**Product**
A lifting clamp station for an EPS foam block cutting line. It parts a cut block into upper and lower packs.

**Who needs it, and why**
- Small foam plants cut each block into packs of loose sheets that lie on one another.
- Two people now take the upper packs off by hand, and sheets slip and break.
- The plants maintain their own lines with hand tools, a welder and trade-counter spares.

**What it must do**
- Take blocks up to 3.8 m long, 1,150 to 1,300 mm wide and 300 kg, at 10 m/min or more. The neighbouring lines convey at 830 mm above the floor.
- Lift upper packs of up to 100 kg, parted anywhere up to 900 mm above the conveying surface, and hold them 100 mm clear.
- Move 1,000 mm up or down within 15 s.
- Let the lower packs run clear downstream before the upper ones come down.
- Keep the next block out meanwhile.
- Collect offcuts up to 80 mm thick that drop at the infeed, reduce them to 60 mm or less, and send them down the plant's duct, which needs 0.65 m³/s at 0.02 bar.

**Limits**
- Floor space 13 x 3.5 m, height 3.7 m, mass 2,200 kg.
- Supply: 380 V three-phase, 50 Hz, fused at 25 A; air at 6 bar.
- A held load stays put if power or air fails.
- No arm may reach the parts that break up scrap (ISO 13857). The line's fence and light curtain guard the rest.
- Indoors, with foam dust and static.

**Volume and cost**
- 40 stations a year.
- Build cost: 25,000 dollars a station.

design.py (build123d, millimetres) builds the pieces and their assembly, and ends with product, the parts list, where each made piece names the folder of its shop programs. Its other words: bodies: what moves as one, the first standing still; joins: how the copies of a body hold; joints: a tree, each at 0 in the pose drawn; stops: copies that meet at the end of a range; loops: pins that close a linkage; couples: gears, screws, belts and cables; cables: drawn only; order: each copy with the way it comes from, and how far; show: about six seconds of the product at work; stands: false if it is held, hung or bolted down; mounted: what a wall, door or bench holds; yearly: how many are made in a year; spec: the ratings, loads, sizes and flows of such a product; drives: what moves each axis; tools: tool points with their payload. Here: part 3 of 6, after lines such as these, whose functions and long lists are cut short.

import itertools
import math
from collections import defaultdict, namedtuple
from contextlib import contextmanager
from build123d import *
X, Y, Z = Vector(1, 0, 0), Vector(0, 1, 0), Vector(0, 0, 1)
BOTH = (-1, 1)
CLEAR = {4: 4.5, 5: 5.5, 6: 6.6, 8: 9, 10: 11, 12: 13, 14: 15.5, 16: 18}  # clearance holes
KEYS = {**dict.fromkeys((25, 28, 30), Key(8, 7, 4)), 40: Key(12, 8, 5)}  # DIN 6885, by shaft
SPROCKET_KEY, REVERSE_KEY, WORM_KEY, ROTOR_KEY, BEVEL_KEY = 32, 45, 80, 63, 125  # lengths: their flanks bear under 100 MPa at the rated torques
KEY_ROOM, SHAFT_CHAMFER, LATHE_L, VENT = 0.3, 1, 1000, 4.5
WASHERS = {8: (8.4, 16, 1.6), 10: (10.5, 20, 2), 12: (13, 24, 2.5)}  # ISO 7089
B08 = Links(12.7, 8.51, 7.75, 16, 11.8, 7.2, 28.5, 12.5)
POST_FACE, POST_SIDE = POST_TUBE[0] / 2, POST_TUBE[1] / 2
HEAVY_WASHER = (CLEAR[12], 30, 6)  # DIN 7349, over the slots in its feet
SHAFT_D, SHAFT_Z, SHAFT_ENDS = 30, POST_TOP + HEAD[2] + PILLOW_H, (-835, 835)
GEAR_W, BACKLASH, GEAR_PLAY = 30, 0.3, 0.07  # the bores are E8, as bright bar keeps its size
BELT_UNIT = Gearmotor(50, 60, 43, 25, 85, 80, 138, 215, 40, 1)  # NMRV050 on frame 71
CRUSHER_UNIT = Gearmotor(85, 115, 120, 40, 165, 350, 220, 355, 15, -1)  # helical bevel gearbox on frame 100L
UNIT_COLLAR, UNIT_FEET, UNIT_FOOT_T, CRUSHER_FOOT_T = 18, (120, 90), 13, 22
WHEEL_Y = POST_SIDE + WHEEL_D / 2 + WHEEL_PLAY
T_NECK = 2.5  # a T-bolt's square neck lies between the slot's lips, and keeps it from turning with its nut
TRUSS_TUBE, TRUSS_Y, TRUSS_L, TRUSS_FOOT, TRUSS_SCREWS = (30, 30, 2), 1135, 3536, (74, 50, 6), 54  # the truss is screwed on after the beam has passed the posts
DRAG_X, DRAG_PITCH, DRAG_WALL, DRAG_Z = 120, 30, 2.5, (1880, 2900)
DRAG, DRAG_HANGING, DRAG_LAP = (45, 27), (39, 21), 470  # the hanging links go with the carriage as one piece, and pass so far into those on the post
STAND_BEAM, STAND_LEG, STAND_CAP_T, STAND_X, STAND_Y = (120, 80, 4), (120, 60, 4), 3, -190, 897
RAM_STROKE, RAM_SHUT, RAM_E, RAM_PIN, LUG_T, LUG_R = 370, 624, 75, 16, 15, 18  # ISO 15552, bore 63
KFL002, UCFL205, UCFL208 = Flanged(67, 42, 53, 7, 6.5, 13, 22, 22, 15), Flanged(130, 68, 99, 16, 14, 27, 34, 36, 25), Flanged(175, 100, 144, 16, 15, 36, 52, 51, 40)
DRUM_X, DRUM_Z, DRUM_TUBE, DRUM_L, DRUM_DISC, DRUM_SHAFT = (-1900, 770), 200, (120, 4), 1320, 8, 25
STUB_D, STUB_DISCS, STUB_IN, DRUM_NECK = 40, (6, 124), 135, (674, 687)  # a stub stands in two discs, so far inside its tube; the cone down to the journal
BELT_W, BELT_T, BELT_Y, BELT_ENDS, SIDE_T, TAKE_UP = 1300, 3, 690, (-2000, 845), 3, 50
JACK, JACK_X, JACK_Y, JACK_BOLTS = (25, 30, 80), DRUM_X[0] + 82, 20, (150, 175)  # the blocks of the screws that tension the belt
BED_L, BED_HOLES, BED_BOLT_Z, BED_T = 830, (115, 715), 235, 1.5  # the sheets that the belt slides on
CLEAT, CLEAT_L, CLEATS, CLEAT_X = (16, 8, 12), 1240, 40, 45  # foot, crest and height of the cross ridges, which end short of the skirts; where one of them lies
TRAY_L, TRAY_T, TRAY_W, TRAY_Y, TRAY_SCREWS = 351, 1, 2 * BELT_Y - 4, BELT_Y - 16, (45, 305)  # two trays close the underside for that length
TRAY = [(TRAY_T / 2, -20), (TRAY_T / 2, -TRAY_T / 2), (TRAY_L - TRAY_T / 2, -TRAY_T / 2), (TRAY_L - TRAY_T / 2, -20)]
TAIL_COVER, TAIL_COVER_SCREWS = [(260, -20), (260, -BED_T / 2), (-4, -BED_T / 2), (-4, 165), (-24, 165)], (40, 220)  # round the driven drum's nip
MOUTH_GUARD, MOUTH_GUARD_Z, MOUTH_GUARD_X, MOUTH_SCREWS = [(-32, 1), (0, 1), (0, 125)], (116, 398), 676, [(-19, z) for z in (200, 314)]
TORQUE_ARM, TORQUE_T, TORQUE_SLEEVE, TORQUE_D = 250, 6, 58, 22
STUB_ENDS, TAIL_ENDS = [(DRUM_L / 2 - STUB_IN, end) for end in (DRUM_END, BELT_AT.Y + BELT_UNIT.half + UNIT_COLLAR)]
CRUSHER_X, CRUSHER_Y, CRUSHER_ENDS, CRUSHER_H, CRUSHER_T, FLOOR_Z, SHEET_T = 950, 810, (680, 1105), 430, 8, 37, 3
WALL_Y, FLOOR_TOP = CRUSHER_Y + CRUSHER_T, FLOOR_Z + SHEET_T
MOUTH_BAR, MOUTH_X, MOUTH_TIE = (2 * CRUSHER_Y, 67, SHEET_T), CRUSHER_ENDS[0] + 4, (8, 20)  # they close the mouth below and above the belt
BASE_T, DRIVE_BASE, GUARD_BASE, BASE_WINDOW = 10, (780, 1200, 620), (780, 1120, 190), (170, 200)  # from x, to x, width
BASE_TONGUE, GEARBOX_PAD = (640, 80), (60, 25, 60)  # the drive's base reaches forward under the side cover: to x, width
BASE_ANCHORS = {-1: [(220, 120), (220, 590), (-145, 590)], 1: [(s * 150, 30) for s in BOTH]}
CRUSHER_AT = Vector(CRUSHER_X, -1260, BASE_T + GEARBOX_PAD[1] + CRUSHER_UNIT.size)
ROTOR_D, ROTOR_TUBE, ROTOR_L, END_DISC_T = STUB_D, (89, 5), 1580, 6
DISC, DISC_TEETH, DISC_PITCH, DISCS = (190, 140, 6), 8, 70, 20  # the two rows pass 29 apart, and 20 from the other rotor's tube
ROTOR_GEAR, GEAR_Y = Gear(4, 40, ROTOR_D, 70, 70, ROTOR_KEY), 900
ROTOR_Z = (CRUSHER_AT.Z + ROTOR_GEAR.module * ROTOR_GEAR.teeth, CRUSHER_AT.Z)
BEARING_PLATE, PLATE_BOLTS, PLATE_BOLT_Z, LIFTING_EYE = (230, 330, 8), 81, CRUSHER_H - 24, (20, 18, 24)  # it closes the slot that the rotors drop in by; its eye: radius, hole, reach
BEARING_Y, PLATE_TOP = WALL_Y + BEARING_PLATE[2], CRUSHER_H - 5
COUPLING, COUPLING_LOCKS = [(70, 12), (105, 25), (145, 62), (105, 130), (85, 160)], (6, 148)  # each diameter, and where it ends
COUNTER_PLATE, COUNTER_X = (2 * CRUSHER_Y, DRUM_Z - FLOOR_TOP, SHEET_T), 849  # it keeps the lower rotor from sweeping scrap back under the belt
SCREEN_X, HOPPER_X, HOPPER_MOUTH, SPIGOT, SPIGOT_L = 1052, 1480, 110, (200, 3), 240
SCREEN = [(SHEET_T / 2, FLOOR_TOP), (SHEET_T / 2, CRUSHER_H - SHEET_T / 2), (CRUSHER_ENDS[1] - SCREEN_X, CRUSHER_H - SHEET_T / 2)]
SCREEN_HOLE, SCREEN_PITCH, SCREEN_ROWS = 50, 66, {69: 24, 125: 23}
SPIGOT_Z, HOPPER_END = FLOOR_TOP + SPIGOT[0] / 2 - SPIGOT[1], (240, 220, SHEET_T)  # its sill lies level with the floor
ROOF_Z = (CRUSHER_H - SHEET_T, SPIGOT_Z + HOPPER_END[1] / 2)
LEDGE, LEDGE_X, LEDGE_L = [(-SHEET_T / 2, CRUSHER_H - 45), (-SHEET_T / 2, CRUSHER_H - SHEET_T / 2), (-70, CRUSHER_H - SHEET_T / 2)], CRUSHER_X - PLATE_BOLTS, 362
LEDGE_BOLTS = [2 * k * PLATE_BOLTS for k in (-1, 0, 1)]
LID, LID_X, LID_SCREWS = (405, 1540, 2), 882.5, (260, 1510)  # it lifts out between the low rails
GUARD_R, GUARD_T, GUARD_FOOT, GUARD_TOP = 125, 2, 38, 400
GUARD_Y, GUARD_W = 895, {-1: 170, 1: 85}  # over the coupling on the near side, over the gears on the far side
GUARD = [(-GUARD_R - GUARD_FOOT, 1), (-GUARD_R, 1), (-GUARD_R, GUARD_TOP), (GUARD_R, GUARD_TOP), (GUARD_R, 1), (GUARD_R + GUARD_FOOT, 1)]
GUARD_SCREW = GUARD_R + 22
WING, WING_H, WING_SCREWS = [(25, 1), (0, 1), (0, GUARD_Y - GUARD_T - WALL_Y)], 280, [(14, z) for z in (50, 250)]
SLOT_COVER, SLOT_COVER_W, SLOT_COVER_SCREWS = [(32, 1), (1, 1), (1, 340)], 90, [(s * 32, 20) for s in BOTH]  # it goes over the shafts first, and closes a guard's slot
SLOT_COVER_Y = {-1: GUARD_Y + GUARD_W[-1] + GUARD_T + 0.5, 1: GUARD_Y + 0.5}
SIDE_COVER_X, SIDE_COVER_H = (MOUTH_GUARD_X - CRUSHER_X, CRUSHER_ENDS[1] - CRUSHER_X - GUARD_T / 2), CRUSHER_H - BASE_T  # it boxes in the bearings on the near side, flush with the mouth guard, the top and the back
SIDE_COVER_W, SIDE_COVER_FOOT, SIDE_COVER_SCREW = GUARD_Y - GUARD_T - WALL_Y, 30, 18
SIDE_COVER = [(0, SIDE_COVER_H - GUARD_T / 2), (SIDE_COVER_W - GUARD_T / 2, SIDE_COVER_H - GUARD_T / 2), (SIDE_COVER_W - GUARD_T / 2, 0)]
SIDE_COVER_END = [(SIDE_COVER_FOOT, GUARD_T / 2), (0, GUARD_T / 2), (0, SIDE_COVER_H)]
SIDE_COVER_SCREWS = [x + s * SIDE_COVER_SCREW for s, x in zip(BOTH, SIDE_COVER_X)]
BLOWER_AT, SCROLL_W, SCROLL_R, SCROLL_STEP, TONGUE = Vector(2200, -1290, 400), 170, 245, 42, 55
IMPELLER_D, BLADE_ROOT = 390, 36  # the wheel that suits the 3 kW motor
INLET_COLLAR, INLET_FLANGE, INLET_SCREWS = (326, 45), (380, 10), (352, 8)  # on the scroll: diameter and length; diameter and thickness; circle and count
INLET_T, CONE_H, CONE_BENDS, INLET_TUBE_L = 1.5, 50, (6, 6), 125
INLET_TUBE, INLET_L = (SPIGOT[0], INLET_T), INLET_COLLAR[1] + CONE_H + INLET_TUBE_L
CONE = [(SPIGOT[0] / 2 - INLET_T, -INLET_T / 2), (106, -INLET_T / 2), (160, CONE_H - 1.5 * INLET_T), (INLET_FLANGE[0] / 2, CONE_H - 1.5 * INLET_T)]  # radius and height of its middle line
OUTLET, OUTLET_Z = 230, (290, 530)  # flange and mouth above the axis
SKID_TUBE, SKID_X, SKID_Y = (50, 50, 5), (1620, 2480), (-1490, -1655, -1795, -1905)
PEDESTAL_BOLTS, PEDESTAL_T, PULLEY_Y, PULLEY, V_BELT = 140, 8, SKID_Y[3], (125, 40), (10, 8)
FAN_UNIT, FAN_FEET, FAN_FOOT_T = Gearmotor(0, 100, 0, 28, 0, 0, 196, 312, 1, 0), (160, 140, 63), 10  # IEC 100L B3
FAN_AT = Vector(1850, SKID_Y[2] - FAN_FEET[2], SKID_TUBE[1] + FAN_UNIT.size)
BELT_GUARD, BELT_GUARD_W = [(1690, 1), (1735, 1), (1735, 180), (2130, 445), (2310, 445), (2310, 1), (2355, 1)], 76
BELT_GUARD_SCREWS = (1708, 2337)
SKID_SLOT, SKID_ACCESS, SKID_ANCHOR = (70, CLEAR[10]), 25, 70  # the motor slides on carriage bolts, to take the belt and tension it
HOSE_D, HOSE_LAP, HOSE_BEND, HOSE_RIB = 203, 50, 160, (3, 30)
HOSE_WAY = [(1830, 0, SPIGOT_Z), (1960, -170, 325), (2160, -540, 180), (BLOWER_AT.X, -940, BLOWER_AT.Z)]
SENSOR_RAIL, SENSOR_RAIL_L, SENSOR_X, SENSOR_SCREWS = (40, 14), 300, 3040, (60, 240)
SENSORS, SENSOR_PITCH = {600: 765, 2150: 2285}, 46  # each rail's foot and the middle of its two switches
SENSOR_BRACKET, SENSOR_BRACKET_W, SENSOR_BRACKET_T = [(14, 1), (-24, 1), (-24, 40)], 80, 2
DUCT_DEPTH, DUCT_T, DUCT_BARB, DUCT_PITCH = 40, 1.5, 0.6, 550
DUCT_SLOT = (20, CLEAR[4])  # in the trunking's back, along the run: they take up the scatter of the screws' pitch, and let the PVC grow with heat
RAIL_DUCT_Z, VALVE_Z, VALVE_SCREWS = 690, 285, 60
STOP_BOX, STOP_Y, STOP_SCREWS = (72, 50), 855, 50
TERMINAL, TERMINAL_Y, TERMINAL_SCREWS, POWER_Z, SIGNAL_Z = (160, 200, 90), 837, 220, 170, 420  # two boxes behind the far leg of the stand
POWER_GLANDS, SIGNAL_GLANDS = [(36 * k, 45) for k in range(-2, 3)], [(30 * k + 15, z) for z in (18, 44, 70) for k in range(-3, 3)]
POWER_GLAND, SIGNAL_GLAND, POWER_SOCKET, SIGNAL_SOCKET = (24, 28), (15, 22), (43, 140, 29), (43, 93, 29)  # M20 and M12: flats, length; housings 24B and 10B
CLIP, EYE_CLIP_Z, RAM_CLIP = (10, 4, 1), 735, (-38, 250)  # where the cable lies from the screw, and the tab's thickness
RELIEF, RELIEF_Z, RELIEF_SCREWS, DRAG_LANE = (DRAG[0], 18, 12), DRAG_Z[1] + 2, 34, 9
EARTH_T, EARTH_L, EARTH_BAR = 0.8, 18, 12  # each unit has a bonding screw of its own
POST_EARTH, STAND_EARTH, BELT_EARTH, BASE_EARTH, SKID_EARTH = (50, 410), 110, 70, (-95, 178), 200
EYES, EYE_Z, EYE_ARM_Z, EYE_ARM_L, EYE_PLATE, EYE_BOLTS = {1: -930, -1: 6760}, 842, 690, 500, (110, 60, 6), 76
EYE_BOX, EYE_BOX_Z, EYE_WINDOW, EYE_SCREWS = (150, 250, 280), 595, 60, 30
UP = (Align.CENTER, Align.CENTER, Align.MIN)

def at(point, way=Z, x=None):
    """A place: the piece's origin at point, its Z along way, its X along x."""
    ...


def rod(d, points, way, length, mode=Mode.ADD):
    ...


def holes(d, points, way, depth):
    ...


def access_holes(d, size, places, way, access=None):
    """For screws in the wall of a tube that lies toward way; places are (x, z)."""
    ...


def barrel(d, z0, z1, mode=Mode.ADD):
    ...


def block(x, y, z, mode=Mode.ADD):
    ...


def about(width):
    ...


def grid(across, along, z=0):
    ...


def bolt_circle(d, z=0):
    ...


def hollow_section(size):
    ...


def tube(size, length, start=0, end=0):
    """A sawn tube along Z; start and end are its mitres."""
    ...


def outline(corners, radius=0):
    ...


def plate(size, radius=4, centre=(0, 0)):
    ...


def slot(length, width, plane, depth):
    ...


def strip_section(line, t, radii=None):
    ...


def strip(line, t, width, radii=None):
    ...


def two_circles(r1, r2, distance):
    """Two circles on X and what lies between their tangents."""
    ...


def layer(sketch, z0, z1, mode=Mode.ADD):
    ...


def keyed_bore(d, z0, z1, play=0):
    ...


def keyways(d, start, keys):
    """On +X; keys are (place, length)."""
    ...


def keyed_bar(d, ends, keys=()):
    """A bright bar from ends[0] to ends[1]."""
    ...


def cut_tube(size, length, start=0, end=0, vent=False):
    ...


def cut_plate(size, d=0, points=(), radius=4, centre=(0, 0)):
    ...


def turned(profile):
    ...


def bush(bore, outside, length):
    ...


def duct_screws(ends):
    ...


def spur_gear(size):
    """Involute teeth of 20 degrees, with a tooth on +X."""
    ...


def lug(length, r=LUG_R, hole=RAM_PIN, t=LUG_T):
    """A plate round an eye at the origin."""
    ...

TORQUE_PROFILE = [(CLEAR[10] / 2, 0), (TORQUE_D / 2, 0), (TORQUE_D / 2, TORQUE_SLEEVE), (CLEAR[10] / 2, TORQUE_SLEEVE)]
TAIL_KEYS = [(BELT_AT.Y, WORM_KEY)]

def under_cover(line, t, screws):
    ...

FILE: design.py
def make_belt_tray():
    return under_cover(TRAY, TRAY_T, TRAY_SCREWS)


def make_tail_cover():
    return under_cover(TAIL_COVER, BED_T, TAIL_COVER_SCREWS)


def make_mouth_guard():
    """It closes the gap between a belt side and the crusher's side; turned over, it fits the other side."""
    with BuildPart() as guard:
        strip(MOUTH_GUARD, GUARD_T, MOUTH_GUARD_Z[1] - MOUTH_GUARD_Z[0])
        holes(CLEAR[6], [(x, 0, z - MOUTH_GUARD_Z[0]) for x, z in MOUTH_SCREWS], Y, GUARD_T)
    return guard.part


def make_jack_block():
    """Its back lies on y = 0, and the origin at the height of the drum."""
    w, h, length = JACK
    with BuildPart() as jack:
        block(about(w), (0, h), (15 - length, 15))
        holes(10, [(-w / 2, JACK_Y, 0)], X, w)
        holes(CLEAR[8], [(0, 0, z - DRUM_Z) for z in JACK_BOLTS], Y, h)
    return jack.part


def stub_tube(size, length, disc):
    """The holes take the plug welds of the inner discs."""
    inner = STUB_DISCS[1] + disc / 2
    with BuildPart() as shell:
        tube(size, length)
        for s in BOTH:
            holes(CLEAR[8], [(0, s * size[0] / 2, z) for z in (inner, length - inner)], Y * -s, size[1] + 1)
    return shell.part


def stub_disc(size, t):
    with BuildPart() as disc:
        barrel(size[0] - 2 * size[1] - 0.4, 0, t)
        barrel(STUB_D + 0.3, 0, t, Mode.SUBTRACT)
        holes(CLEAR[t], [((size[0] - 2 * size[1] + STUB_D) / 4, 0, 0)], Z, t)  # vent
    return disc.part


def make_drum_tube():
    return stub_tube(DRUM_TUBE, DRUM_L, DRUM_DISC)


def make_drum_disc():
    return stub_disc(DRUM_TUBE, DRUM_DISC)


def make_torque_sleeve():
    return turned(TORQUE_PROFILE)


def stub_profile(ends):
    r, length = DRUM_SHAFT / 2, ends[1] - ends[0]
    return [(STUB_D / 2, 0), (STUB_D / 2, DRUM_NECK[0] - ends[0]), (r, DRUM_NECK[1] - ends[0]), (r, length - SHAFT_CHAMFER), (r - SHAFT_CHAMFER, length)]


def drum_stub(ends, keys=()):
    with BuildPart() as stub:
        revolve(Plane.XZ * outline([(0, 0), *stub_profile(ends), (0, ends[1] - ends[0])]), Axis.Z)
        keyways(DRUM_SHAFT, ends[0], keys)
    return stub.part


def make_drum_stub():
    return drum_stub(STUB_ENDS)


def make_tail_drum_shaft():
    return drum_stub(TAIL_ENDS, TAIL_KEYS)


def endless_band(r, t, distance, width):
    with BuildPart() as band:
        layer(two_circles(r + t, r + t, distance) - two_circles(r, r, distance), *about(width))
    return band.part


def make_scrap_belt():
    """The cleats are welded on at even steps all round; the carrying strand lies toward -Y."""
    r, distance, (foot, crest, height) = DRUM_TUBE[0] / 2 + BELT_T, DRUM_X[1] - DRUM_X[0], CLEAT
    turn = math.pi * r
    with BuildPart() as belt:
        add(endless_band(r - BELT_T, BELT_T, distance, BELT_W))
        with BuildSketch() as cleats:
            for k in range(CLEATS):
                back, along = divmod(CLEAT_X - DRUM_X[0] + 2 * k * (distance + turn) / CLEATS, distance + turn)
                place = Pos(distance / 2, 0) * Rot(Z=180 * back) * Pos(min(along, distance) - distance / 2, 0) * Rot(Z=180 * max(along - distance, 0) / turn)
                with Locations(place):
                    Polygon((-foot / 2, 1 - r), (-crest / 2, -r - height), (crest / 2, -r - height), (foot / 2, 1 - r), align=None)
        layer(cleats.sketch, *about(CLEAT_L))
    return belt.part


def make_torque_arm():
    with BuildPart() as arm:
        layer(two_circles(BELT_UNIT.circle / 2 + 14, 18, TORQUE_ARM), 0, TORQUE_T)
        holes(BELT_UNIT.bore + 21, [(0, 0, 0)], Z, TORQUE_T)
        holes(CLEAR[8], bolt_circle(BELT_UNIT.circle), Z, TORQUE_T)
        holes(CLEAR[10], [(TORQUE_ARM, 0, 0)], Z, TORQUE_T)
    return arm.part


# ---------------------------------------------------------------- Crusher
CRUSHER_FEET = [(x, s * (CRUSHER_UNIT.half + 17)) for x in (-160, 90) for s in BOTH]
DISC_Y = [[(k - (DISCS - 1) / 2 + s / 4) * DISC_PITCH for k in range(DISCS)] for s in BOTH]
ROTOR_KEY_Y = GEAR_Y + ROTOR_GEAR.length / 2
KEYED_ENDS, IDLE_ENDS = [(ROTOR_L / 2 - STUB_IN, end) for end in (GEAR_Y + ROTOR_GEAR.length + 2, BEARING_Y + UCFL208.reach + 5)]
ROTOR_KEYS = [(ROTOR_KEY_Y, ROTOR_KEY)]
CRUSHER_STUB = (CRUSHER_AT.Y - CRUSHER_UNIT.half, -2 * GEAR_Y - COUPLING[-1][1] + KEYED_ENDS[1])
CRUSHER_KEYS = [(CRUSHER_AT.Y + CRUSHER_UNIT.half / 2, BEVEL_KEY), (-2 * GEAR_Y - COUPLING[-1][1] + ROTOR_KEY_Y, ROTOR_KEY)]
ROOF_WAY = Vector(HOPPER_X - CRUSHER_ENDS[1], 0, ROOF_Z[1] - ROOF_Z[0])
HOPPER_CORNER = Vector(CRUSHER_ENDS[1] + SHEET_T, CRUSHER_Y, FLOOR_TOP)
HOPPER_WAY = Vector(HOPPER_X, HOPPER_MOUTH, FLOOR_TOP) - HOPPER_CORNER
GUARD_RADII = (GUARD_T, GUARD_R - GUARD_T / 2, GUARD_R - GUARD_T / 2, GUARD_T)
BEARING_HOLES = [(s * UCFL208.bolts / 2, z, 0) for s in BOTH for z in ROTOR_Z]


def make_crusher_side():
    """The origin lies on the floor under the rotors, which drop in through the slot."""
    with BuildPart() as side:
        plate((CRUSHER_ENDS[1] - CRUSHER_ENDS[0], CRUSHER_H, CRUSHER_T), 5, (sum(CRUSHER_ENDS) / 2 - CRUSHER_X, CRUSHER_H / 2))
        slot(2 * (CRUSHER_H - ROTOR_Z[1]) + ROTOR_D + 4, ROTOR_D + 4, Plane((0, CRUSHER_H, 0), x_dir=Y, z_dir=Z), CRUSHER_T)
        holes(CLEAR[14], BEARING_HOLES, Z, CRUSHER_T)
        holes(CLEAR[10], [(LEDGE_X + x - CRUSHER_X, PLATE_BOLT_Z, 0) for x in LEDGE_BOLTS], Z, CRUSHER_T)
        holes(6, [(GUARD_R + x, BASE_T + z, 0) for x, z in WING_SCREWS], Z, CRUSHER_T)
    return side.part


def make_bearing_plate():
    _, height, t = BEARING_PLATE
    with BuildPart() as part:
        plate(BEARING_PLATE, 5, (0, PLATE_TOP - height / 2))
        holes(ROTOR_D + 4, [(0, z, 0) for z in ROTOR_Z], Z, t)
        holes(CLEAR[14], BEARING_HOLES, Z, t)
        holes(CLEAR[10], [(s * PLATE_BOLTS, PLATE_BOLT_Z, 0) for s in BOTH], Z, t)
    return part.part


def make_lifting_eye():
    r, hole, reach = LIFTING_EYE
    return lug(reach, r, hole, BEARING_PLATE[2])


def hopper_plate(start, end):
    """As wide as the box from start to its origin, then narrowing to the outlet."""
    corners = [(start, CRUSHER_Y), (10, CRUSHER_Y), (end, HOPPER_MOUTH + 15)]
    with BuildPart() as part:
        extrude(outline([(x, -y) for x, y in corners] + corners[::-1]), amount=SHEET_T, dir=Z)
    return part.part


def make_crusher_floor():
    return hopper_plate(CRUSHER_ENDS[0] - CRUSHER_ENDS[1], ROOF_WAY.X)


def make_mouth_bar():
    return cut_plate(MOUTH_BAR, radius=1)


def make_mouth_tie():
    with BuildPart() as tie:
        block(*[about(size) for size in MOUTH_TIE], (0, 2 * CRUSHER_Y))
    return tie.part


def make_counter_plate():
    return cut_plate(COUNTER_PLATE, radius=1)


def make_crusher_screen():
    """Its flange closes the top of the box behind the lid."""
    with BuildPart() as screen:
        strip(SCREEN, SHEET_T, 2 * CRUSHER_Y)
        holes(SCREEN_HOLE, [(0, z, CRUSHER_Y + (k - (count - 1) / 2) * SCREEN_PITCH) for z, count in SCREEN_ROWS.items() for k in range(count)], X, SHEET_T)
    return screen.part


def make_hopper_roof():
    return hopper_plate(0, ROOF_WAY.length)


def make_hopper_wall():
    length, high = HOPPER_WAY.length, ROOF_Z[0] + ROOF_WAY.Z * SHEET_T / ROOF_WAY.X - FLOOR_TOP
    with BuildPart() as wall:
        extrude(outline([(0, 0), (length, 0), (length, ROOF_Z[1] - FLOOR_TOP), (0, high)]), amount=SHEET_T, dir=Z)
    return wall.part


def make_hopper_end():
    return cut_plate(HOPPER_END, SPIGOT[0] - 2 * SPIGOT[1], [(0, 0, 0)], 2)


def make_hose_spigot():
    return cut_tube(SPIGOT, SPIGOT_L)


def make_lid_ledge():
    """+X looks outward, +Y up."""
    with BuildPart() as ledge:
        strip(LEDGE, SHEET_T, LEDGE_L)
        holes(CLEAR[10], [(0, PLATE_BOLT_Z, LEDGE_L / 2 + z) for z in LEDGE_BOLTS], -X, SHEET_T)
        holes(6, [(LID_SCREWS[1] / 2 - CRUSHER_Y, CRUSHER_H, (LEDGE_L + s * LID_SCREWS[0]) / 2) for s in BOTH], -Y, SHEET_T)
    return ledge.part


def make_crusher_lid():
    return cut_plate(LID, CLEAR[6], grid(*LID_SCREWS), centre=(LID_X - LEDGE_X, 0))


def base_holes(side):
    """+Y looks away from the crusher's side."""
    holes(8, [(s * GUARD_SCREW, GUARD_Y + GUARD_W[side] / 2 - WALL_Y, 0) for s in BOTH], Z, BASE_T)
    holes(8, [(x, SLOT_COVER_Y[side] + out - WALL_Y, 0) for x, out in SLOT_COVER_SCREWS], Z, BASE_T)
    holes(CLEAR[12], BASE_ANCHORS[side], Z, BASE_T)


def make_drive_base():
    x, y = -sum(x for x, _ in CRUSHER_FEET) / 4, -CRUSHER_AT.Y - WALL_Y
    (front, back, width), (tip, tongue) = DRIVE_BASE, BASE_TONGUE
    with BuildPart() as base:
        layer(Pos(-CRUSHER_X, 0) * outline([(tip, 0), (back, 0), (back, width), (front, width), (front, tongue), (tip, tongue)], 6), 0, BASE_T)
        base_holes(-1)
        holes(8, [(along, SIDE_COVER_W / 2, 0) for along in SIDE_COVER_SCREWS], Z, BASE_T)
        layer(outline([(x + i * BASE_WINDOW[0] / 2, y + j * BASE_WINDOW[1] / 2) for i, j in ((-1, -1), (1, -1), (1, 1), (-1, 1))], 20), 0, BASE_T, Mode.SUBTRACT)
    return base.part


def make_guard_base():
    front, back, width = GUARD_BASE
    with BuildPart() as base:
        plate((back - front, width, BASE_T), 6, ((front + back) / 2 - CRUSHER_X, width / 2))
        base_holes(1)
        holes(4, [BASE_EARTH], Z, BASE_T)
    return base.part


def make_gearbox_pad():
    """+Y is up."""
    w, h, length = GEARBOX_PAD
    with BuildPart() as pad:
        block(about(w), (0, h), about(length))
        holes(12, [(0, h, 0)], -Y, h)
    return pad.part


def make_rotor_tube():
    return stub_tube(ROTOR_TUBE, ROTOR_L, END_DISC_T)


def make_rotor_end_disc():
    return stub_disc(ROTOR_TUBE, END_DISC_T)


def make_keyed_rotor_stub():
    return keyed_bar(ROTOR_D, KEYED_ENDS, ROTOR_KEYS)


def make_idle_rotor_stub():
    return keyed_bar(ROTOR_D, IDLE_ENDS)


def make_crusher_drive_shaft():
    return keyed_bar(CRUSHER_UNIT.bore, CRUSHER_STUB, CRUSHER_KEYS)


def make_slip_coupling():
    with BuildPart() as coupling:
        for (d, end), (_, start) in zip(COUPLING, [(0, 0), *COUPLING]):
            barrel(d, start, end)
        keyed_bore(ROTOR_D, 0, COUPLING[-1][1])
        holes(6, [(0, 0, z) for z in COUPLING_LOCKS], Y, COUPLING[-1][0])
    return coupling.part


def make_crusher_disc():
    tip, root, t = DISC
    pitch = 360 / DISC_TEETH
    with BuildPart() as disc:
        extrude(outline([Vector(d / 2, 0).rotate(Axis.Z, k * pitch + a) for k in range(DISC_TEETH) for d, a in ((root, 0), (tip, -4), (tip, 0), (root, pitch * 0.7))]), amount=t, dir=Z)
        barrel(ROTOR_TUBE[0] + 0.4, 0, t, Mode.SUBTRACT)
    return disc.part


def make_rotor_gear():
    return spur_gear(ROTOR_GEAR)


def guard_band(width):
    with BuildPart() as band:
        strip(GUARD, GUARD_T, width, GUARD_RADII)
        holes(CLEAR[8], [(s * GUARD_SCREW, 0, width / 2) for s in BOTH], Y, GUARD_T)
    return band.part


def guard_face(shaft=0, height=0):
    """The slot lets it drop over a shaft at that height."""
    r = GUARD_R + GUARD_T / 2
    with BuildPart() as face:
        with BuildSketch():
            with Locations((0, GUARD_TOP - GUARD_R)):
                Circle(r)
            Polygon((-r, 0), (r, 0), (r, GUARD_TOP - GUARD_R), (-r, GUARD_TOP - GUARD_R), align=None)
        extrude(amount=GUARD_T)
        if shaft:
            slot(2 * (height - BASE_T) + shaft + 8, shaft + 8, Plane((0, 0, 0), x_dir=Y, z_dir=Z), GUARD_T)
    return face.part


def make_coupling_guard_band():
    return guard_band(GUARD_W[-1])


def make_gear_guard_band():
    return guard_band(GUARD_W[1])


def make_coupling_guard_face():
    return guard_face(CRUSHER_UNIT.bore, CRUSHER_AT.Z)


def make_gear_guard_face():
    return guard_face()


def make_guard_back():
    return guard_face(ROTOR_D, ROTOR_Z[0])


def make_guard_wing():
    """It reaches from the far guard to the crusher's side."""
    with BuildPart() as wing:
        strip(WING, GUARD_T, WING_H)
        holes(CLEAR[6], [(x, 0, z) for x, z in WING_SCREWS], Y, GUARD_T)
    return wing.part


def make_side_cover():
    """Top and face, drawn out from the crusher's back toward its mouth."""
    front, back = SIDE_COVER_X
    with BuildPart() as cover:
        strip(SIDE_COVER, GUARD_T, back - front - GUARD_T)
        holes(ROTOR_D + 4, [(SIDE_COVER_W, ROTOR_Z[1] - BASE_T, back - GUARD_T / 2)], -X, GUARD_T)
    return cover.part


def make_side_cover_end():
    with BuildPart() as end:
        strip(SIDE_COVER_END, GUARD_T, SIDE_COVER_W)
        holes(CLEAR[8], [(SIDE_COVER_SCREW, 0, SIDE_COVER_W / 2)], Y, GUARD_T)
    return end.part


def make_slot_cover():
    """+X looks outward, +Y up."""
    with BuildPart() as cover:
        strip(SLOT_COVER, GUARD_T, SLOT_COVER_W)
        holes(ROTOR_D + 4, [(0, z - BASE_T, SLOT_COVER_W / 2) for z in ROTOR_Z], X, GUARD_T)
        holes(CLEAR[8], [(out, 0, SLOT_COVER_W / 2 + x) for x, out in SLOT_COVER_SCREWS], Y, GUARD_T)
    return cover.part


# ---------------------------------------------------------------- Blower: its axis is Z, from the inlet side toward the pulley; +Y is up
def scroll(inset):
    """Quarter circles that grow from the top round to the outlet, which rises on +X."""
    r, step = SCROLL_R - inset, SCROLL_STEP
    neck = SCROLL_R * math.cos(math.radians(TONGUE)) + inset
    arcs = [((0, 0), r, math.degrees(math.acos(neck / r)), 180), ((step, 0), r + step, 180, 270), ((step, step), r + 2 * step, 270, 360)]
    outer = r + 3 * step
    with BuildSketch() as shape:
        with BuildLine():
            for centre, radius, start, end in arcs:
                CenterArc(centre, radius, start, end - start)
            Polyline((outer, step), (outer, OUTLET_Z[1] + inset), (neck, OUTLET_Z[1] + inset), (neck, math.sqrt(r * r - neck * neck)))
        make_face()
    return shape.sketch


def inlet_screws(z):
    circle, count = INLET_SCREWS
    return [Vector(circle / 2, 0, z).rotate(Axis.Z, 360 * (k + 0.5) / count) for k in range(count)]


def make_inlet_cone():
    """It flares along +Z, from the seat of the tube to the flange."""
    with BuildPart() as cone:
        revolve(Plane.XZ * strip_section(CONE, INLET_T, CONE_BENDS), Axis.Z)
        holes(CLEAR[8], inlet_screws(CONE_H - INLET_T), -Z, INLET_T)
    return cone.part


def make_inlet_tube():
    return cut_tube(INLET_TUBE, INLET_TUBE_L)


def make_blower_casing():
    outer, (d, reach) = SCROLL_R + 3 * SCROLL_STEP, INLET_COLLAR
    with BuildPart() as casing:
        layer(scroll(0), 0, SCROLL_W)
        block((outer - OUTLET - 12, outer + 22), (OUTLET_Z[0], OUTLET_Z[0] + 12), (-22, SCROLL_W + 22))  # outlet flange
        for x, z in [(outer - OUTLET / 2 + i * (OUTLET / 2 - 25), SCROLL_W / 2 + j * (SCROLL_W / 2 + 11)) for i in (-1, 0, 1) for j in BOTH]:
            rod(14, [(x, OUTLET_Z[0] - 7, z)], Y, 25)  # its bolts
        barrel(d, -reach, 0)
        barrel(INLET_FLANGE[0], -reach, INLET_FLANGE[1] - reach)
        layer(scroll(3), 3, SCROLL_W - 3, Mode.SUBTRACT)
        barrel(d - 6, -reach, 3, Mode.SUBTRACT)
        holes(8, inlet_screws(-reach), Z, INLET_FLANGE[1])
        barrel(36, SCROLL_W - 3, SCROLL_W, Mode.SUBTRACT)
    return casing.part


def make_blower_pedestal():
    floor, deck, end = SKID_TUBE[1] - BLOWER_AT.Z, -85, BLOWER_AT.Y - PULLEY_Y - 55
    with BuildPart() as stand:
        block(about(2 * PEDESTAL_BOLTS + 40), (floor, floor + PEDESTAL_T), (SCROLL_W, end))
        block((-SCROLL_R + 10, SCROLL_R - 10), (floor, 110), (SCROLL_W, SCROLL_W + 6))  # back plate of the scroll
        block((-SCROLL_R + 10, -SCROLL_R + 16), (floor, 110), (SCROLL_W, SCROLL_W + 45))
        block(about(220), (deck - 45, deck), (SCROLL_W, end))
        for z in (SCROLL_W + 190, end - 8):
            layer(outline([(-120, floor), (120, floor), (100, deck), (-100, deck)]), z, z + 8)
        barrel(115, SCROLL_W + 90, end - 10)  # bearing housing
        for z in (SCROLL_W + 80, end - 55):
            barrel(150, z, z + 55)
            block(about(190), (deck, deck + 20), (z, z + 55))
            block(about(120), (deck, 0), (z, z + 55))
            block(about(176), (-12, 12), (z, z + 55))  # the cap's lugs and bolts
            rod(16, [(s * 78, 12, z + 27) for s in BOTH], Y, 30)
            rod(18, [(s * 80, deck + 20, z + 27) for s in BOTH], Y, 9)
            with Locations((0, 0, z + 8)):
                with PolarLocations(75, 6, 45, 108):
                    Box(8, 6, 39, align=UP)  # ribs
        block(about(140), about(16), (SCROLL_W + 90, end - 10))  # the housing's joint
        rod(16, [(0, 0, (SCROLL_W + end) / 2 + 40)], Y, 68)  # oil plug
        rod(30, [(0, -25, (SCROLL_W + end) / 2 + 40)], -X, 62)  # sight glass
        barrel(35.1, SCROLL_W, end, Mode.SUBTRACT)
        holes(CLEAR[10], [(s * PEDESTAL_BOLTS, floor, BLOWER_AT.Y - y) for s in BOTH for y in SKID_Y[0:3:2]], Y, PEDESTAL_T)
    return stand.part


def make_blower_impeller():
    seat = BLOWER_AT.Y - PULLEY_Y
    with BuildPart() as impeller:
        barrel(IMPELLER_D, SCROLL_W - 25, SCROLL_W - 20)
        with Locations((0, 0, 25)):
            with PolarLocations(BLADE_ROOT, 6):
                Box(IMPELLER_D / 2 - BLADE_ROOT - 1, 5, SCROLL_W - 50, align=(Align.MIN, Align.CENTER, Align.MIN))
        barrel(80, SCROLL_W - 80, SCROLL_W - 20)
        barrel(35, SCROLL_W - 20, seat - PULLEY[1] / 2)
        barrel(FAN_UNIT.bore, seat - PULLEY[1] / 2, seat + PULLEY[1] / 2)
        block(about(KEYS[FAN_UNIT.bore].width), (0, FAN_UNIT.bore / 2 + 3), (seat - 18, seat + 18))
    return impeller.part


def make_pulley():
    r, w = PULLEY[0] / 2, PULLEY[1] / 2
    floor = r - V_BELT[1]
    with BuildPart() as pulley:
        revolve(Plane.XZ * outline([(0, -w), (28, -w), (28, -10), (r, -10), (r, -7), (floor, -V_BELT[0] / 2), (floor, V_BELT[0] / 2), (r, 7), (r, 10), (28, 10), (28, w), (0, w)]), Axis.Z)
        keyed_bore(FAN_UNIT.bore, -w, w)
        holes(6, [(0, 0, w - 5)], Y, 30)
    return pulley.part


def make_v_belt():
    return endless_band(PULLEY[0] / 2 - V_BELT[1], V_BELT[1], math.hypot(BLOWER_AT.X - FAN_AT.X, BLOWER_AT.Z - FAN_AT.Z), V_BELT[0])


MOTOR_BOLTS, BLOWER_BOLTS = [FAN_AT.X + s * FAN_FEET[0] / 2 for s in BOTH], [BLOWER_AT.X + s * PEDESTAL_BOLTS for s in BOTH]
SKID_SLOTS = [x - SKID_X[0] for x in MOTOR_BOLTS + BLOWER_BOLTS]
SKID_END_L = SKID_Y[0] - SKID_Y[3] + SKID_TUBE[0] + 20


def make_skid_tube():
    """+Y is up; the slots take the motor or the pedestal."""
    with BuildPart() as skid:
        tube(SKID_TUBE, SKID_X[1] - SKID_X[0])
        holes(SKID_ACCESS, [(0, -SKID_TUBE[1] / 2, z) for z in SKID_SLOTS], Y, SKID_TUBE[2])
        for z in SKID_SLOTS:
            slot(*SKID_SLOT, Plane((0, SKID_TUBE[1] / 2, z), x_dir=Z, z_dir=-Y), SKID_TUBE[2])
    return skid.part


def make_guard_skid_tube():
    with BuildPart() as skid:
        tube(SKID_TUBE, SKID_X[1] - SKID_X[0])
        holes(5, [(0, SKID_TUBE[1] / 2, x - SKID_X[0]) for x in BELT_GUARD_SCREWS], -Y, SKID_TUBE[2])
    return skid.part


def make_skid_end_tube():
    """+Y is down; it takes two floor anchors."""
    with BuildPart() as skid:
        tube(SKID_TUBE, SKID_END_L)
        access_holes(12, SKID_TUBE, [(0, SKID_ANCHOR), (0, SKID_END_L - SKID_ANCHOR)], Y, SKID_ACCESS)
        holes(4, [(0, -SKID_TUBE[1] / 2, SKID_END_L - SKID_EARTH)], Y, SKID_TUBE[2])
    return skid.part


BELT_GUARD_LINE = [(x - BLOWER_AT.X, z) for x, z in BELT_GUARD]


def make_belt_guard_band():
    with BuildPart() as band:
        strip(BELT_GUARD_LINE, GUARD_T, BELT_GUARD_W)
        holes(CLEAR[5], [(x - BLOWER_AT.X, 0, BELT_GUARD_W / 2) for x in BELT_GUARD_SCREWS], Y, GUARD_T)
    return band.part


def belt_guard_face(shafts=()):
    with BuildPart() as face:
        extrude(outline(BELT_GUARD_LINE[1:-1], 3), amount=GUARD_T, dir=Z)
        for point, width in shafts:
            slot(2 * (point.Z - SKID_TUBE[1]) + width, width, Plane((point.X - BLOWER_AT.X, 0, 0), x_dir=Y, z_dir=Z), GUARD_T)
    return face.part


def make_belt_guard_face():
    return belt_guard_face()


def make_belt_guard_back():
    return belt_guard_face([(FAN_AT, FAN_UNIT.bore + SKID_SLOT[0] - SKID_SLOT[1]), (BLOWER_AT, 48)])


HOSE_FROM = Vector(HOPPER_X + SHEET_T + SPIGOT_L - HOSE_LAP, 0, SPIGOT_Z)
HOSE_TO = BLOWER_AT + Y * (INLET_L - HOSE_LAP)


def make_hose():
    with BuildPart() as hose:
        with BuildLine() as way:
            corners = [Vector(p) - HOSE_FROM for p in (HOSE_FROM, *HOSE_WAY, HOSE_TO)]
            here = corners[0]
            for a, b, c in zip(corners, corners[1:], corners[2:]):
                into, out = (b - a).normalized(), (c - b).normalized()
                back = HOSE_BEND * math.tan(math.radians(into.get_angle(out)) / 2)
                Line(here, b - into * back)
                here = TangentArc(b - into * back, b + out * back, tangent=into) @ 1
            Line(here, corners[-1])
        path, (wire, pitch), wall = way.wire(), HOSE_RIB, (HOSE_D - SPIGOT[0]) / 2
        sweep(Plane.YZ * hollow_section((HOSE_D, wall)), path)
        for along in range(HOSE_LAP, int(path.length) - HOSE_LAP, pitch):
            k = along / path.length
            extrude(Plane(path @ k, z_dir=path % k) * hollow_section((HOSE_D + wire, (wire + wall) / 2)), amount=wire / 2, both=True)
    return hose.part


def make_hose_clip():
    with BuildPart() as clip:
        barrel(HOSE_D + 2, 0, 14)
        block(about(26), (HOSE_D / 2, HOSE_D / 2 + 12), (0, 14))
        barrel(HOSE_D, 0, 14, Mode.SUBTRACT)
    return clip.part


# ---------------------------------------------------------------- Controls
SENSOR_SLOT = [(4.1, 14), (4.1, 11), (9, 11), (9, 3)]
SENSOR_Y = WHEEL_Y - POST_SIDE - SENSOR_RAIL[1]  # a switch looks at the head of the outer wheel's screw
EYE_HOOD = [(0, 0), (0, EYE_BOX[2]), EYE_BOX[1:]]


def make_sensor_rail():
    w, h = SENSOR_RAIL
    with BuildPart() as rail:
        extrude(outline([(-w / 2, 0), (w / 2, 0), (w / 2, h), *SENSOR_SLOT, *[(-x, y) for x, y in SENSOR_SLOT[::-1]], (-w / 2, h)]), amount=SENSOR_RAIL_L, dir=Z)
        holes(CLEAR[4], [(0, 0, z) for z in SENSOR_SCREWS], Y, SENSOR_SLOT[-1][1])
    return rail.part


def make_sensor_bracket():
    with BuildPart() as bracket:
        strip(SENSOR_BRACKET, SENSOR_BRACKET_T, SENSOR_BRACKET_W)
        holes(CLEAR[8], [(0, 0, SENSOR_BRACKET_W / 2)], Y, 2)
        holes(18.5, [(SENSOR_BRACKET[1][0] - 1, SENSOR_Y, (SENSOR_BRACKET_W + s * SENSOR_PITCH) / 2) for s in BOTH], X, 2)
    return bracket.part


def hexagon(across, z0, z1, mode=Mode.ADD):
    with BuildSketch() as shape:
        RegularPolygon(across / 2, 6, major_radius=False)
    layer(shape.sketch, z0, z1, mode)

def make_proximity_switch():
    """With its rear nut, which bears on z = 0; it looks along +Z."""
    with BuildPart() as switch:
        barrel(18, -40, 20)
        barrel(16.5, 20, 34)
        hexagon(24, -4, 0)
    return switch.part


def make_switch_nut():
    with BuildPart() as nut:
        hexagon(24, 0, 4)
        barrel(18, 0, 4, Mode.SUBTRACT)
    return nut.part


def make_trunking(width, ends, slotted=False):
    """The back lies on y = 0."""
    length = ends[1] - ends[0]
    with BuildPart() as duct:
        block(about(width), (0, DUCT_DEPTH - DUCT_T), (0, length))
        block(about(width - 2 * DUCT_T), (DUCT_T, DUCT_DEPTH), (0, length), Mode.SUBTRACT)
        for s in BOTH:  # grooves for the lid
            block(sorted((s * width / 2, s * (width / 2 - DUCT_BARB))), (DUCT_DEPTH - 7.2, DUCT_DEPTH - 4.5), (0, length), Mode.SUBTRACT)
        for z in duct_screws(ends):
            slot(*DUCT_SLOT, Plane((0, 0, z - ends[0]), x_dir=Z, z_dir=Y), DUCT_T)
        if slotted:
            with Locations(*[(0, DUCT_DEPTH / 2, z) for z in range(20, length - 10, 40)]):
                Box(2 * width, DUCT_DEPTH * 0.6, 9, mode=Mode.SUBTRACT)
    return duct.part


def make_trunking_lid(width, ends, seams=()):
    half = [(width / 2 + x, DUCT_DEPTH - y) for x, y in ((1, 0), (1, 7), (0, 7), (-DUCT_BARB, 5), (-DUCT_BARB, 4.5), (0, 4.5), (0, DUCT_T))]
    with BuildPart() as lid:
        extrude(outline(half + [(-x, y) for x, y in half[::-1]]), amount=ends[1] - ends[0], dir=Z)
        for x in seams:
            block(about(width + 2), (DUCT_DEPTH - DUCT_T / 2, DUCT_DEPTH), (x - ends[0] - 2, x - ends[0] + 2), Mode.SUBTRACT)
    return lid.part


def make_cable_clamp():
    """The cable lies along X."""
    off, up, t = CLIP
    with BuildPart() as clip:
        block(about(10), (-5, off), (0, t))
        rod(2 * up, [(-5, off, up)], X, 10)
        holes(2 * (up - t), [(-5, off, up)], X, 10)
        barrel(CLEAR[4], 0, t, Mode.SUBTRACT)
    return clip.part


def make_strain_relief():
    """+Y looks away from the post."""
    w, h, length = RELIEF
    with BuildPart() as relief:
        block(about(w), (0, h), (0, length))
        for k in (-1, 0, 1):
            holes(6 if k else 5, [(k * DRAG_LANE, DRAG[1] / 2 - DRAG_WALL, 0)], Z, length)
        holes(CLEAR[4], [(s * RELIEF_SCREWS / 2, 0, length / 2) for s in BOTH], Y, h)
    return relief.part


def make_earth_lug():
    """The lead enters on +X."""
    with BuildPart() as lug:
        layer(two_circles(4.5, 2, 8), 0, EARTH_T)
        rod(6, [(7, 0, 3)], X, EARTH_L - 7)
        barrel(4.3, 0, EARTH_T, Mode.SUBTRACT)
    return lug.part


def make_valve_island():
    """Two 5/3 valves on their base, over a filter regulator; the back lies on z = 0 and +Y is up."""
    with BuildPart() as island:
        block(about(110), about(84), (0, 24))
        for s in BOTH:
            block(sorted((s * 14, s * 42)), (-38, 38), (24, 58))
            for end in BOTH:  # a solenoid at each end, with its plug
                block(sorted((s * 17, s * 39)), sorted((end * 38, end * 88)), (24, 54))
                block(sorted((s * 19, s * 37)), sorted((end * 54, end * 82)), (54, 76))
        block((-11, 11), (-104, -42), (0, 22))  # shut-off valve
        block((-22, 22), (-154, -104), (0, 44))
        rod(34, [(0, -154, 22)], -Y, 55)  # filter bowl
        rod(38, [(0, -128, 44)], Z, 18)  # gauge
        holes(CLEAR[5], [(0, s * VALVE_SCREWS / 2, 0) for s in BOTH], Z, 24)
    return island.part


def make_stop_box():
    with BuildPart() as box:
        block(about(STOP_BOX[0]), about(STOP_BOX[0]), (0, STOP_BOX[1]))
        fillet(box.edges().filter_by(Axis.Z), 6)
        corners = [(s * STOP_SCREWS / 2, s * STOP_SCREWS / 2, 0) for s in BOTH]
        holes(CLEAR[4], corners, Z, STOP_BOX[1])
        holes(9, [(x, y, 6) for x, y, _ in corners], Z, STOP_BOX[1])
    return box.part


def make_stop_button():
    return turned([(0, 0), (14, 0), (14, 16), (20, 18), (20, 25), (12, 30), (0, 31)])


TERMINAL_STRAP = TERMINAL_Y - STAND_Y + STAND_LEG[1] / 2


def terminal_box(glands, gland, socket):
    """With its glands on -X, and on the lid the socket for the cabinet's cable; the back lies on z = 0 and +Y is up."""
    (w, h, depth), (flats, length) = TERMINAL, gland
    with BuildPart() as box:
        block(about(w), about(h), (0, depth))
        fillet(box.edges().filter_by(Axis.Z), 8)
        block(about(w + 4), about(h + 4), (depth - 8, depth - 4))  # the lid's rim
        block((TERMINAL_STRAP - 20, TERMINAL_STRAP + 20), about(TERMINAL_SCREWS + 20), (0, 4))
        block(about(socket[0]), about(socket[1]), (depth, depth + socket[2]))
        rod(flats + 2, [(0, y, z) for y, z in glands], -X, w / 2 + length)
        if gland == POWER_GLAND:
            block(about(84), (-h / 2 - EARTH_BAR, -h / 2), (34, 46))
        holes(CLEAR[4], [(TERMINAL_STRAP, s * TERMINAL_SCREWS / 2, 0) for s in BOTH], Z, 4)
    return box.part


def make_terminal_box():
    return terminal_box(POWER_GLANDS, POWER_GLAND, POWER_SOCKET)


def make_signal_box():
    return terminal_box(SIGNAL_GLANDS, SIGNAL_GLAND, SIGNAL_SOCKET)


def make_photocell_arm():
    return cut_tube(TRUSS_TUBE, EYE_ARM_L, vent=True)


def make_photocell_plate():
    return cut_plate(EYE_PLATE, CLEAR[8], [(s * EYE_BOLTS / 2, 0, 0) for s in BOTH])


def make_photocell_hood():
    """Back and roof; the box is open toward the conveyor, on +X."""
    with BuildPart() as hood:
        strip(EYE_HOOD, GUARD_T, EYE_BOX[0])
        holes(CLEAR[4], [(-GUARD_T, EYE_Z - EYE_BOX_Z + s * EYE_SCREWS / 2, EYE_BOX[0] / 2) for s in BOTH], X, 2 * GUARD_T)
        holes(CLEAR[4], [(-GUARD_T, EYE_CLIP_Z - EYE_BOX_Z, EYE_BOX[0] / 2 + CLIP[0])], X, 2 * GUARD_T)
    return hood.part


def make_photocell_cheek():
    _, depth, height = EYE_BOX
    return cut_plate((depth + GUARD_T, height + GUARD_T, GUARD_T), EYE_WINDOW, [(depth * 0.6, height - EYE_WINDOW + 10, 0)], centre=(depth / 2, height / 2))


def make_photocell():
    """On its stalk; it looks along +Z."""
    with BuildPart() as cell:
        block(about(20), about(EYE_SCREWS + 14), (0, 14))
        barrel(12, 14, 120)
        barrel(18, 120, 185)
        holes(4, [(0, s * EYE_SCREWS / 2, 0) for s in BOTH], Z, 12)
    return cell.part


# ---------------------------------------------------------------- Fasteners
FLATS = {4: 7, 6: 10, 8: 13, 10: 16, 12: 18, 14: 21}
NUT_H, BOLT_H = {4: 3.2, 6: 5.2, 8: 6.8, 10: 8.4, 12: 10.8, 14: 12.8}, {8: 5.3, 10: 6.4, 12: 7.5, 14: 8.8}
LOCK_NUT_H = {4: 5, 6: 7, 8: 9.2, 10: 11.4, 12: 14.4, 14: 17}
CAP_D, SOCKET = {4: 7, 5: 8.5, 6: 10, 8: 13, 10: 16, 12: 18}, {4: 3, 5: 4, 6: 5, 8: 6, 10: 8, 12: 10}


def make_cap_screw(d, length):
    with BuildPart() as screw:
        barrel(d, -length, 0)
        barrel(CAP_D[d], 0, d)
        hexagon(SOCKET[d], 0.45 * d, d, Mode.SUBTRACT)
    return screw.part


def make_button_screw(d, length):
    with BuildPart() as screw:
        revolve(Plane.XZ * outline([(0, -length), (d / 2, -length), (d / 2, 0), (0.875 * d, 0), (0.875 * d, 0.1 * d), (0.65 * d, 0.4 * d), (0.38 * d, 0.55 * d), (0, 0.55 * d)]), Axis.Z)
        hexagon(SOCKET[d] - 1, 0.2 * d, d, Mode.SUBTRACT)
    return screw.part


def make_bolt(d, length):
    with BuildPart() as bolt:
        barrel(d, -length, 0)
        hexagon(FLATS[d], 0, BOLT_H[d])
    return bolt.part


def make_set_screw(d, length):
    with BuildPart() as screw:
        revolve(Plane.XZ * outline([(0, -length), (0.35 * d, -length), (d / 2, 0.15 * d - length), (d / 2, 0), (0, 0)]), Axis.Z)
        hexagon(d / 2, -d / 2, 0, Mode.SUBTRACT)
    return screw.part


def make_t_bolt(d, length):
    with BuildPart() as bolt:
        barrel(d, -length, 0)
        block(about(17), about(d), (0, 4))
        block(about(d), about(d), (-T_NECK, 0))
    return bolt.part


def make_shoulder_screw(length):
    with BuildPart() as screw:
        barrel(24, 0, 11)
        barrel(RAM_PIN - 0.06, -length, 0)
        barrel(12, -length - 18, -length)
        hexagon(8, 5, 11, Mode.SUBTRACT)
    return screw.part


def make_nut(d):
    with BuildPart() as nut:
        hexagon(FLATS[d], 0, NUT_H[d])
        barrel(d, 0, NUT_H[d], Mode.SUBTRACT)
    return nut.part


def make_heavy_washer():
    return bush(*HEAVY_WASHER)


def make_washer(d):
    return bush(*WASHERS[d])


def make_lock_nut(d):
    with BuildPart() as nut:
        hexagon(FLATS[d], 0, NUT_H[d])
        barrel(0.9 * FLATS[d], NUT_H[d], LOCK_NUT_H[d])
        barrel(d, 0, LOCK_NUT_H[d], Mode.SUBTRACT)
    return nut.part


def make_carriage_bolt(d, length):
    with BuildPart() as bolt:
        revolve(Plane.XZ * outline([(0, -length), (d / 2, -length), (d / 2, 0), (1.2 * d, 0), (1.2 * d, 0.1 * d), (0.7 * d, 0.4 * d), (0, 0.5 * d)]), Axis.Z)
        block(about(d + 0.4), about(d + 0.4), (-0.4 * d, 0))
    return bolt.part


def make_flange_nut():
    with BuildPart() as nut:
        barrel(17.9, 0, 1.8)
        hexagon(FLATS[8], 0, 8)
        barrel(8, 0, 8, Mode.SUBTRACT)
    return nut.part


def make_key(d, length):
    """It lies on the keyway's floor, along X."""
    with BuildPart() as key:
        with BuildSketch():
            SlotOverall(length, KEYS[d].width)
        extrude(amount=KEYS[d].height)
    return key.part


# ---------------------------------------------------------------- Where each copy lies, what it moves with, and the order of assembly
PLACES, BODIES, JOINS, STEPS = defaultdict(list), defaultdict(list, frame=[]), [], [[]]
JOINTS, COUPLES, STOPS, FOOTINGS = [], [], [], []
SIDES, ENDS = {-1: "near", 1: "far"}, {-1: "front", 1: "rear"}


def put(piece, place, body="frame"):
    PLACES[piece].append(place)
    BODIES[body].append(name := f"{piece}-{len(PLACES[piece])}")
    return name


def flat(origin, x, y, up, t):
    """The place of a plate with its X and Y along x and y, that stands t out from origin along up."""
    normal = x.cross(y)
    return at(Vector(origin) + up * t * (normal.dot(up) < 0), normal, x)


def lying(origin, way, y):
    return at(origin, way, y.cross(way))


def move(way, travel):
    return {"path": [tuple(leg) for leg in way]} if isinstance(way, list) else {"from": tuple(way), "travel": travel} if way else {}


def fit(copies, way=None, travel=0):
    STEPS[-1].append({"put": [copies] if isinstance(copies, str) else list(copies), **move(way, travel)})
    return copies


def join(how, copy, *others):
    JOINS.extend([copy, other, how] for other in others)
    return copy


def weld(piece, place, to, way, body="frame", travel=60):
    """Fillet welds: MAG on steel, TIG on stainless."""
    return fit(join("weld", put(piece, place, body), *to), way, travel)


@contextmanager
def group(name, way=None, travel=0):
    STEPS.append([])
    yield
    steps = STEPS.pop()
    STEPS[-1] += [{"group": name, "steps": steps}, {"put": ["@" + name], **move(way, travel)}]


def screws(kind, d, length, points, way, body="frame", sunk=0):
    """way: from the work to the heads. Screws in tapped holes, and set screws, get a threadlocker."""
    return fit([put(f"{kind} M{d}x{length}", at(point, way), body) for point in points], way, length + sunk + 2)


def nuts(d, points, way, body="frame", kind="Lock nut", path=None):
    return fit([put(f"{kind} M{d}", at(point, way), body) for point in points], path or way, 24)


def bolts(kind, d, length, points, way, grip, body="frame", path=None, sunk=0, nut="Lock nut"):
    screws(kind, d, length, points, way, body, sunk)
    nuts(d, [Vector(point) - way * grip for point in points], -way, body, nut, path)


def frame_bolts(*sizes, **more):
    """With plain nuts and a threadlocker, where nothing turns."""
    bolts(*sizes, **more, nut="Nut")


def bolts_into_nuts(d, length, points, way, grip, path):
    """Where there is no room behind the nuts, they are held in place first."""
    nuts(d, [Vector(point) - way * grip for point in points], -way, path=path)
    screws("Bolt", d, length, points, way)


def spots(place, points):
    return [(place * Pos(Vector(point))).position for point in points]


def lock(place, z, bore, body, travel=10):
    """The set screw of a hub at that place."""
    way = Plane(place).y_dir
    fit(put("Set screw M6x8", at(spots(place, [(0, bore / 2 + 8, z)])[0], way), body), way, travel)


def key(point, x, d, length, body):
    width, height, sunk = KEYS[d]
    fit(put(f"Key {width}x{height}x{length}", at(Vector(point) + x * (d / 2 - sunk), x, Y), body), x, 12)


def sprocket(point, hub, gap, body, side, travel=120):
    key(Vector(point) + hub * B08.key, gap, SHAFT_D, SPROCKET_KEY, body)
    copy = fit(put("Lift sprocket", place := at(point, hub, gap), body), side, travel)
    lock(place, B08.key, SHAFT_D, body)
    return copy


def gear(piece, size, point, tooth, body):
    key(Vector(point) + Y * size.length / 2, tooth, size.bore, size.key, body)
    copy = fit(put(piece, place := at(point, Y, tooth), body), Y, size.length + 10)
    lock(place, (GEAR_W + size.length) / 2, size.bore, body, 25)
    return copy


def hinge(body, point, axis, on="frame", **more):
    JOINTS.append({"name": body, "type": "hinge", "on": on, "moves": body, "at": tuple(Vector(point)), "axis": tuple(axis), **more})
    return body


def slide(body, point, axis, travel, on="frame"):
    JOINTS.append({"name": body, "type": "slide", "on": on, "moves": body, "at": tuple(Vector(point)), "axis": tuple(axis), "range": travel})
    return body


def couple(follows, drive, between, **how):
    COUPLES.append({"follows": follows, "drive": drive, "between": between, **how})


def chain(piece, place, body="frame"):
    STEPS[-1].append({"put": [copy := put(piece, place, body)], "in_place": "threaded"})
    return copy


def gearmotor(name, unit, place, gap, output, extras=()):
    """One bought unit; its rotor is geared to the output."""
    axes = Plane(place)
    rotor = hinge(f"{name.lower()} rotor", spots(place, [(0, unit.centres, 0)])[0], axes.x_dir)
    fixed = [put(f"{name} {part}", place) for part in ("gear case", "motor frame", "motor cowl", *extras)]
    turning = [put(f"{name} motor rotor", place, rotor), put(f"{name} output wheel", at(axes.origin, axes.z_dir, gap), output)]
    couple(rotor, output, turning, ratio=unit.ratio, unit=True)
    return fixed + turning


def lock_output(unit, place, gap, body):
    lock(at(place.position, Plane(place).z_dir, gap), unit.half + UNIT_COLLAR / 2, unit.bore, body)


def lock_bearing(size, place, turning):
    lock(place, size.reach - 4.5, size.bore, turning)


def flange_bearing(name, size, place, fixed, turning, on_shaft=True):
    way = Plane(place).z_dir
    fit([put(f"{name} housing", place, fixed), put(f"{name} ring", place, turning)], way, 200)
    if on_shaft:
        lock_bearing(size, place, turning)
    return spots(place, [(s * size.bolts / 2, 0, size.flange) for s in BOTH]), way


def lay_stubs(shell, centre, length, stubs, disc, keyed, body):
    """Each stub goes into the tube with its two discs: the outer one is fillet-welded, the inner one plug-welded."""
    for s, piece in zip(BOTH, stubs):
        mouth = Vector(centre) + Y * s * length / 2
        with group(f"{body} {SIDES[s]} stub", Y * s, STUB_IN + 20):
            stub = fit(put(piece, at(mouth - Y * s * STUB_IN, Y * s, keyed), body))
            for depth in STUB_DISCS:
                join("weld", weld(disc, at(mouth - Y * s * depth, Y * -s, keyed), [stub], Y * -s, body, STUB_IN + 10), shell)
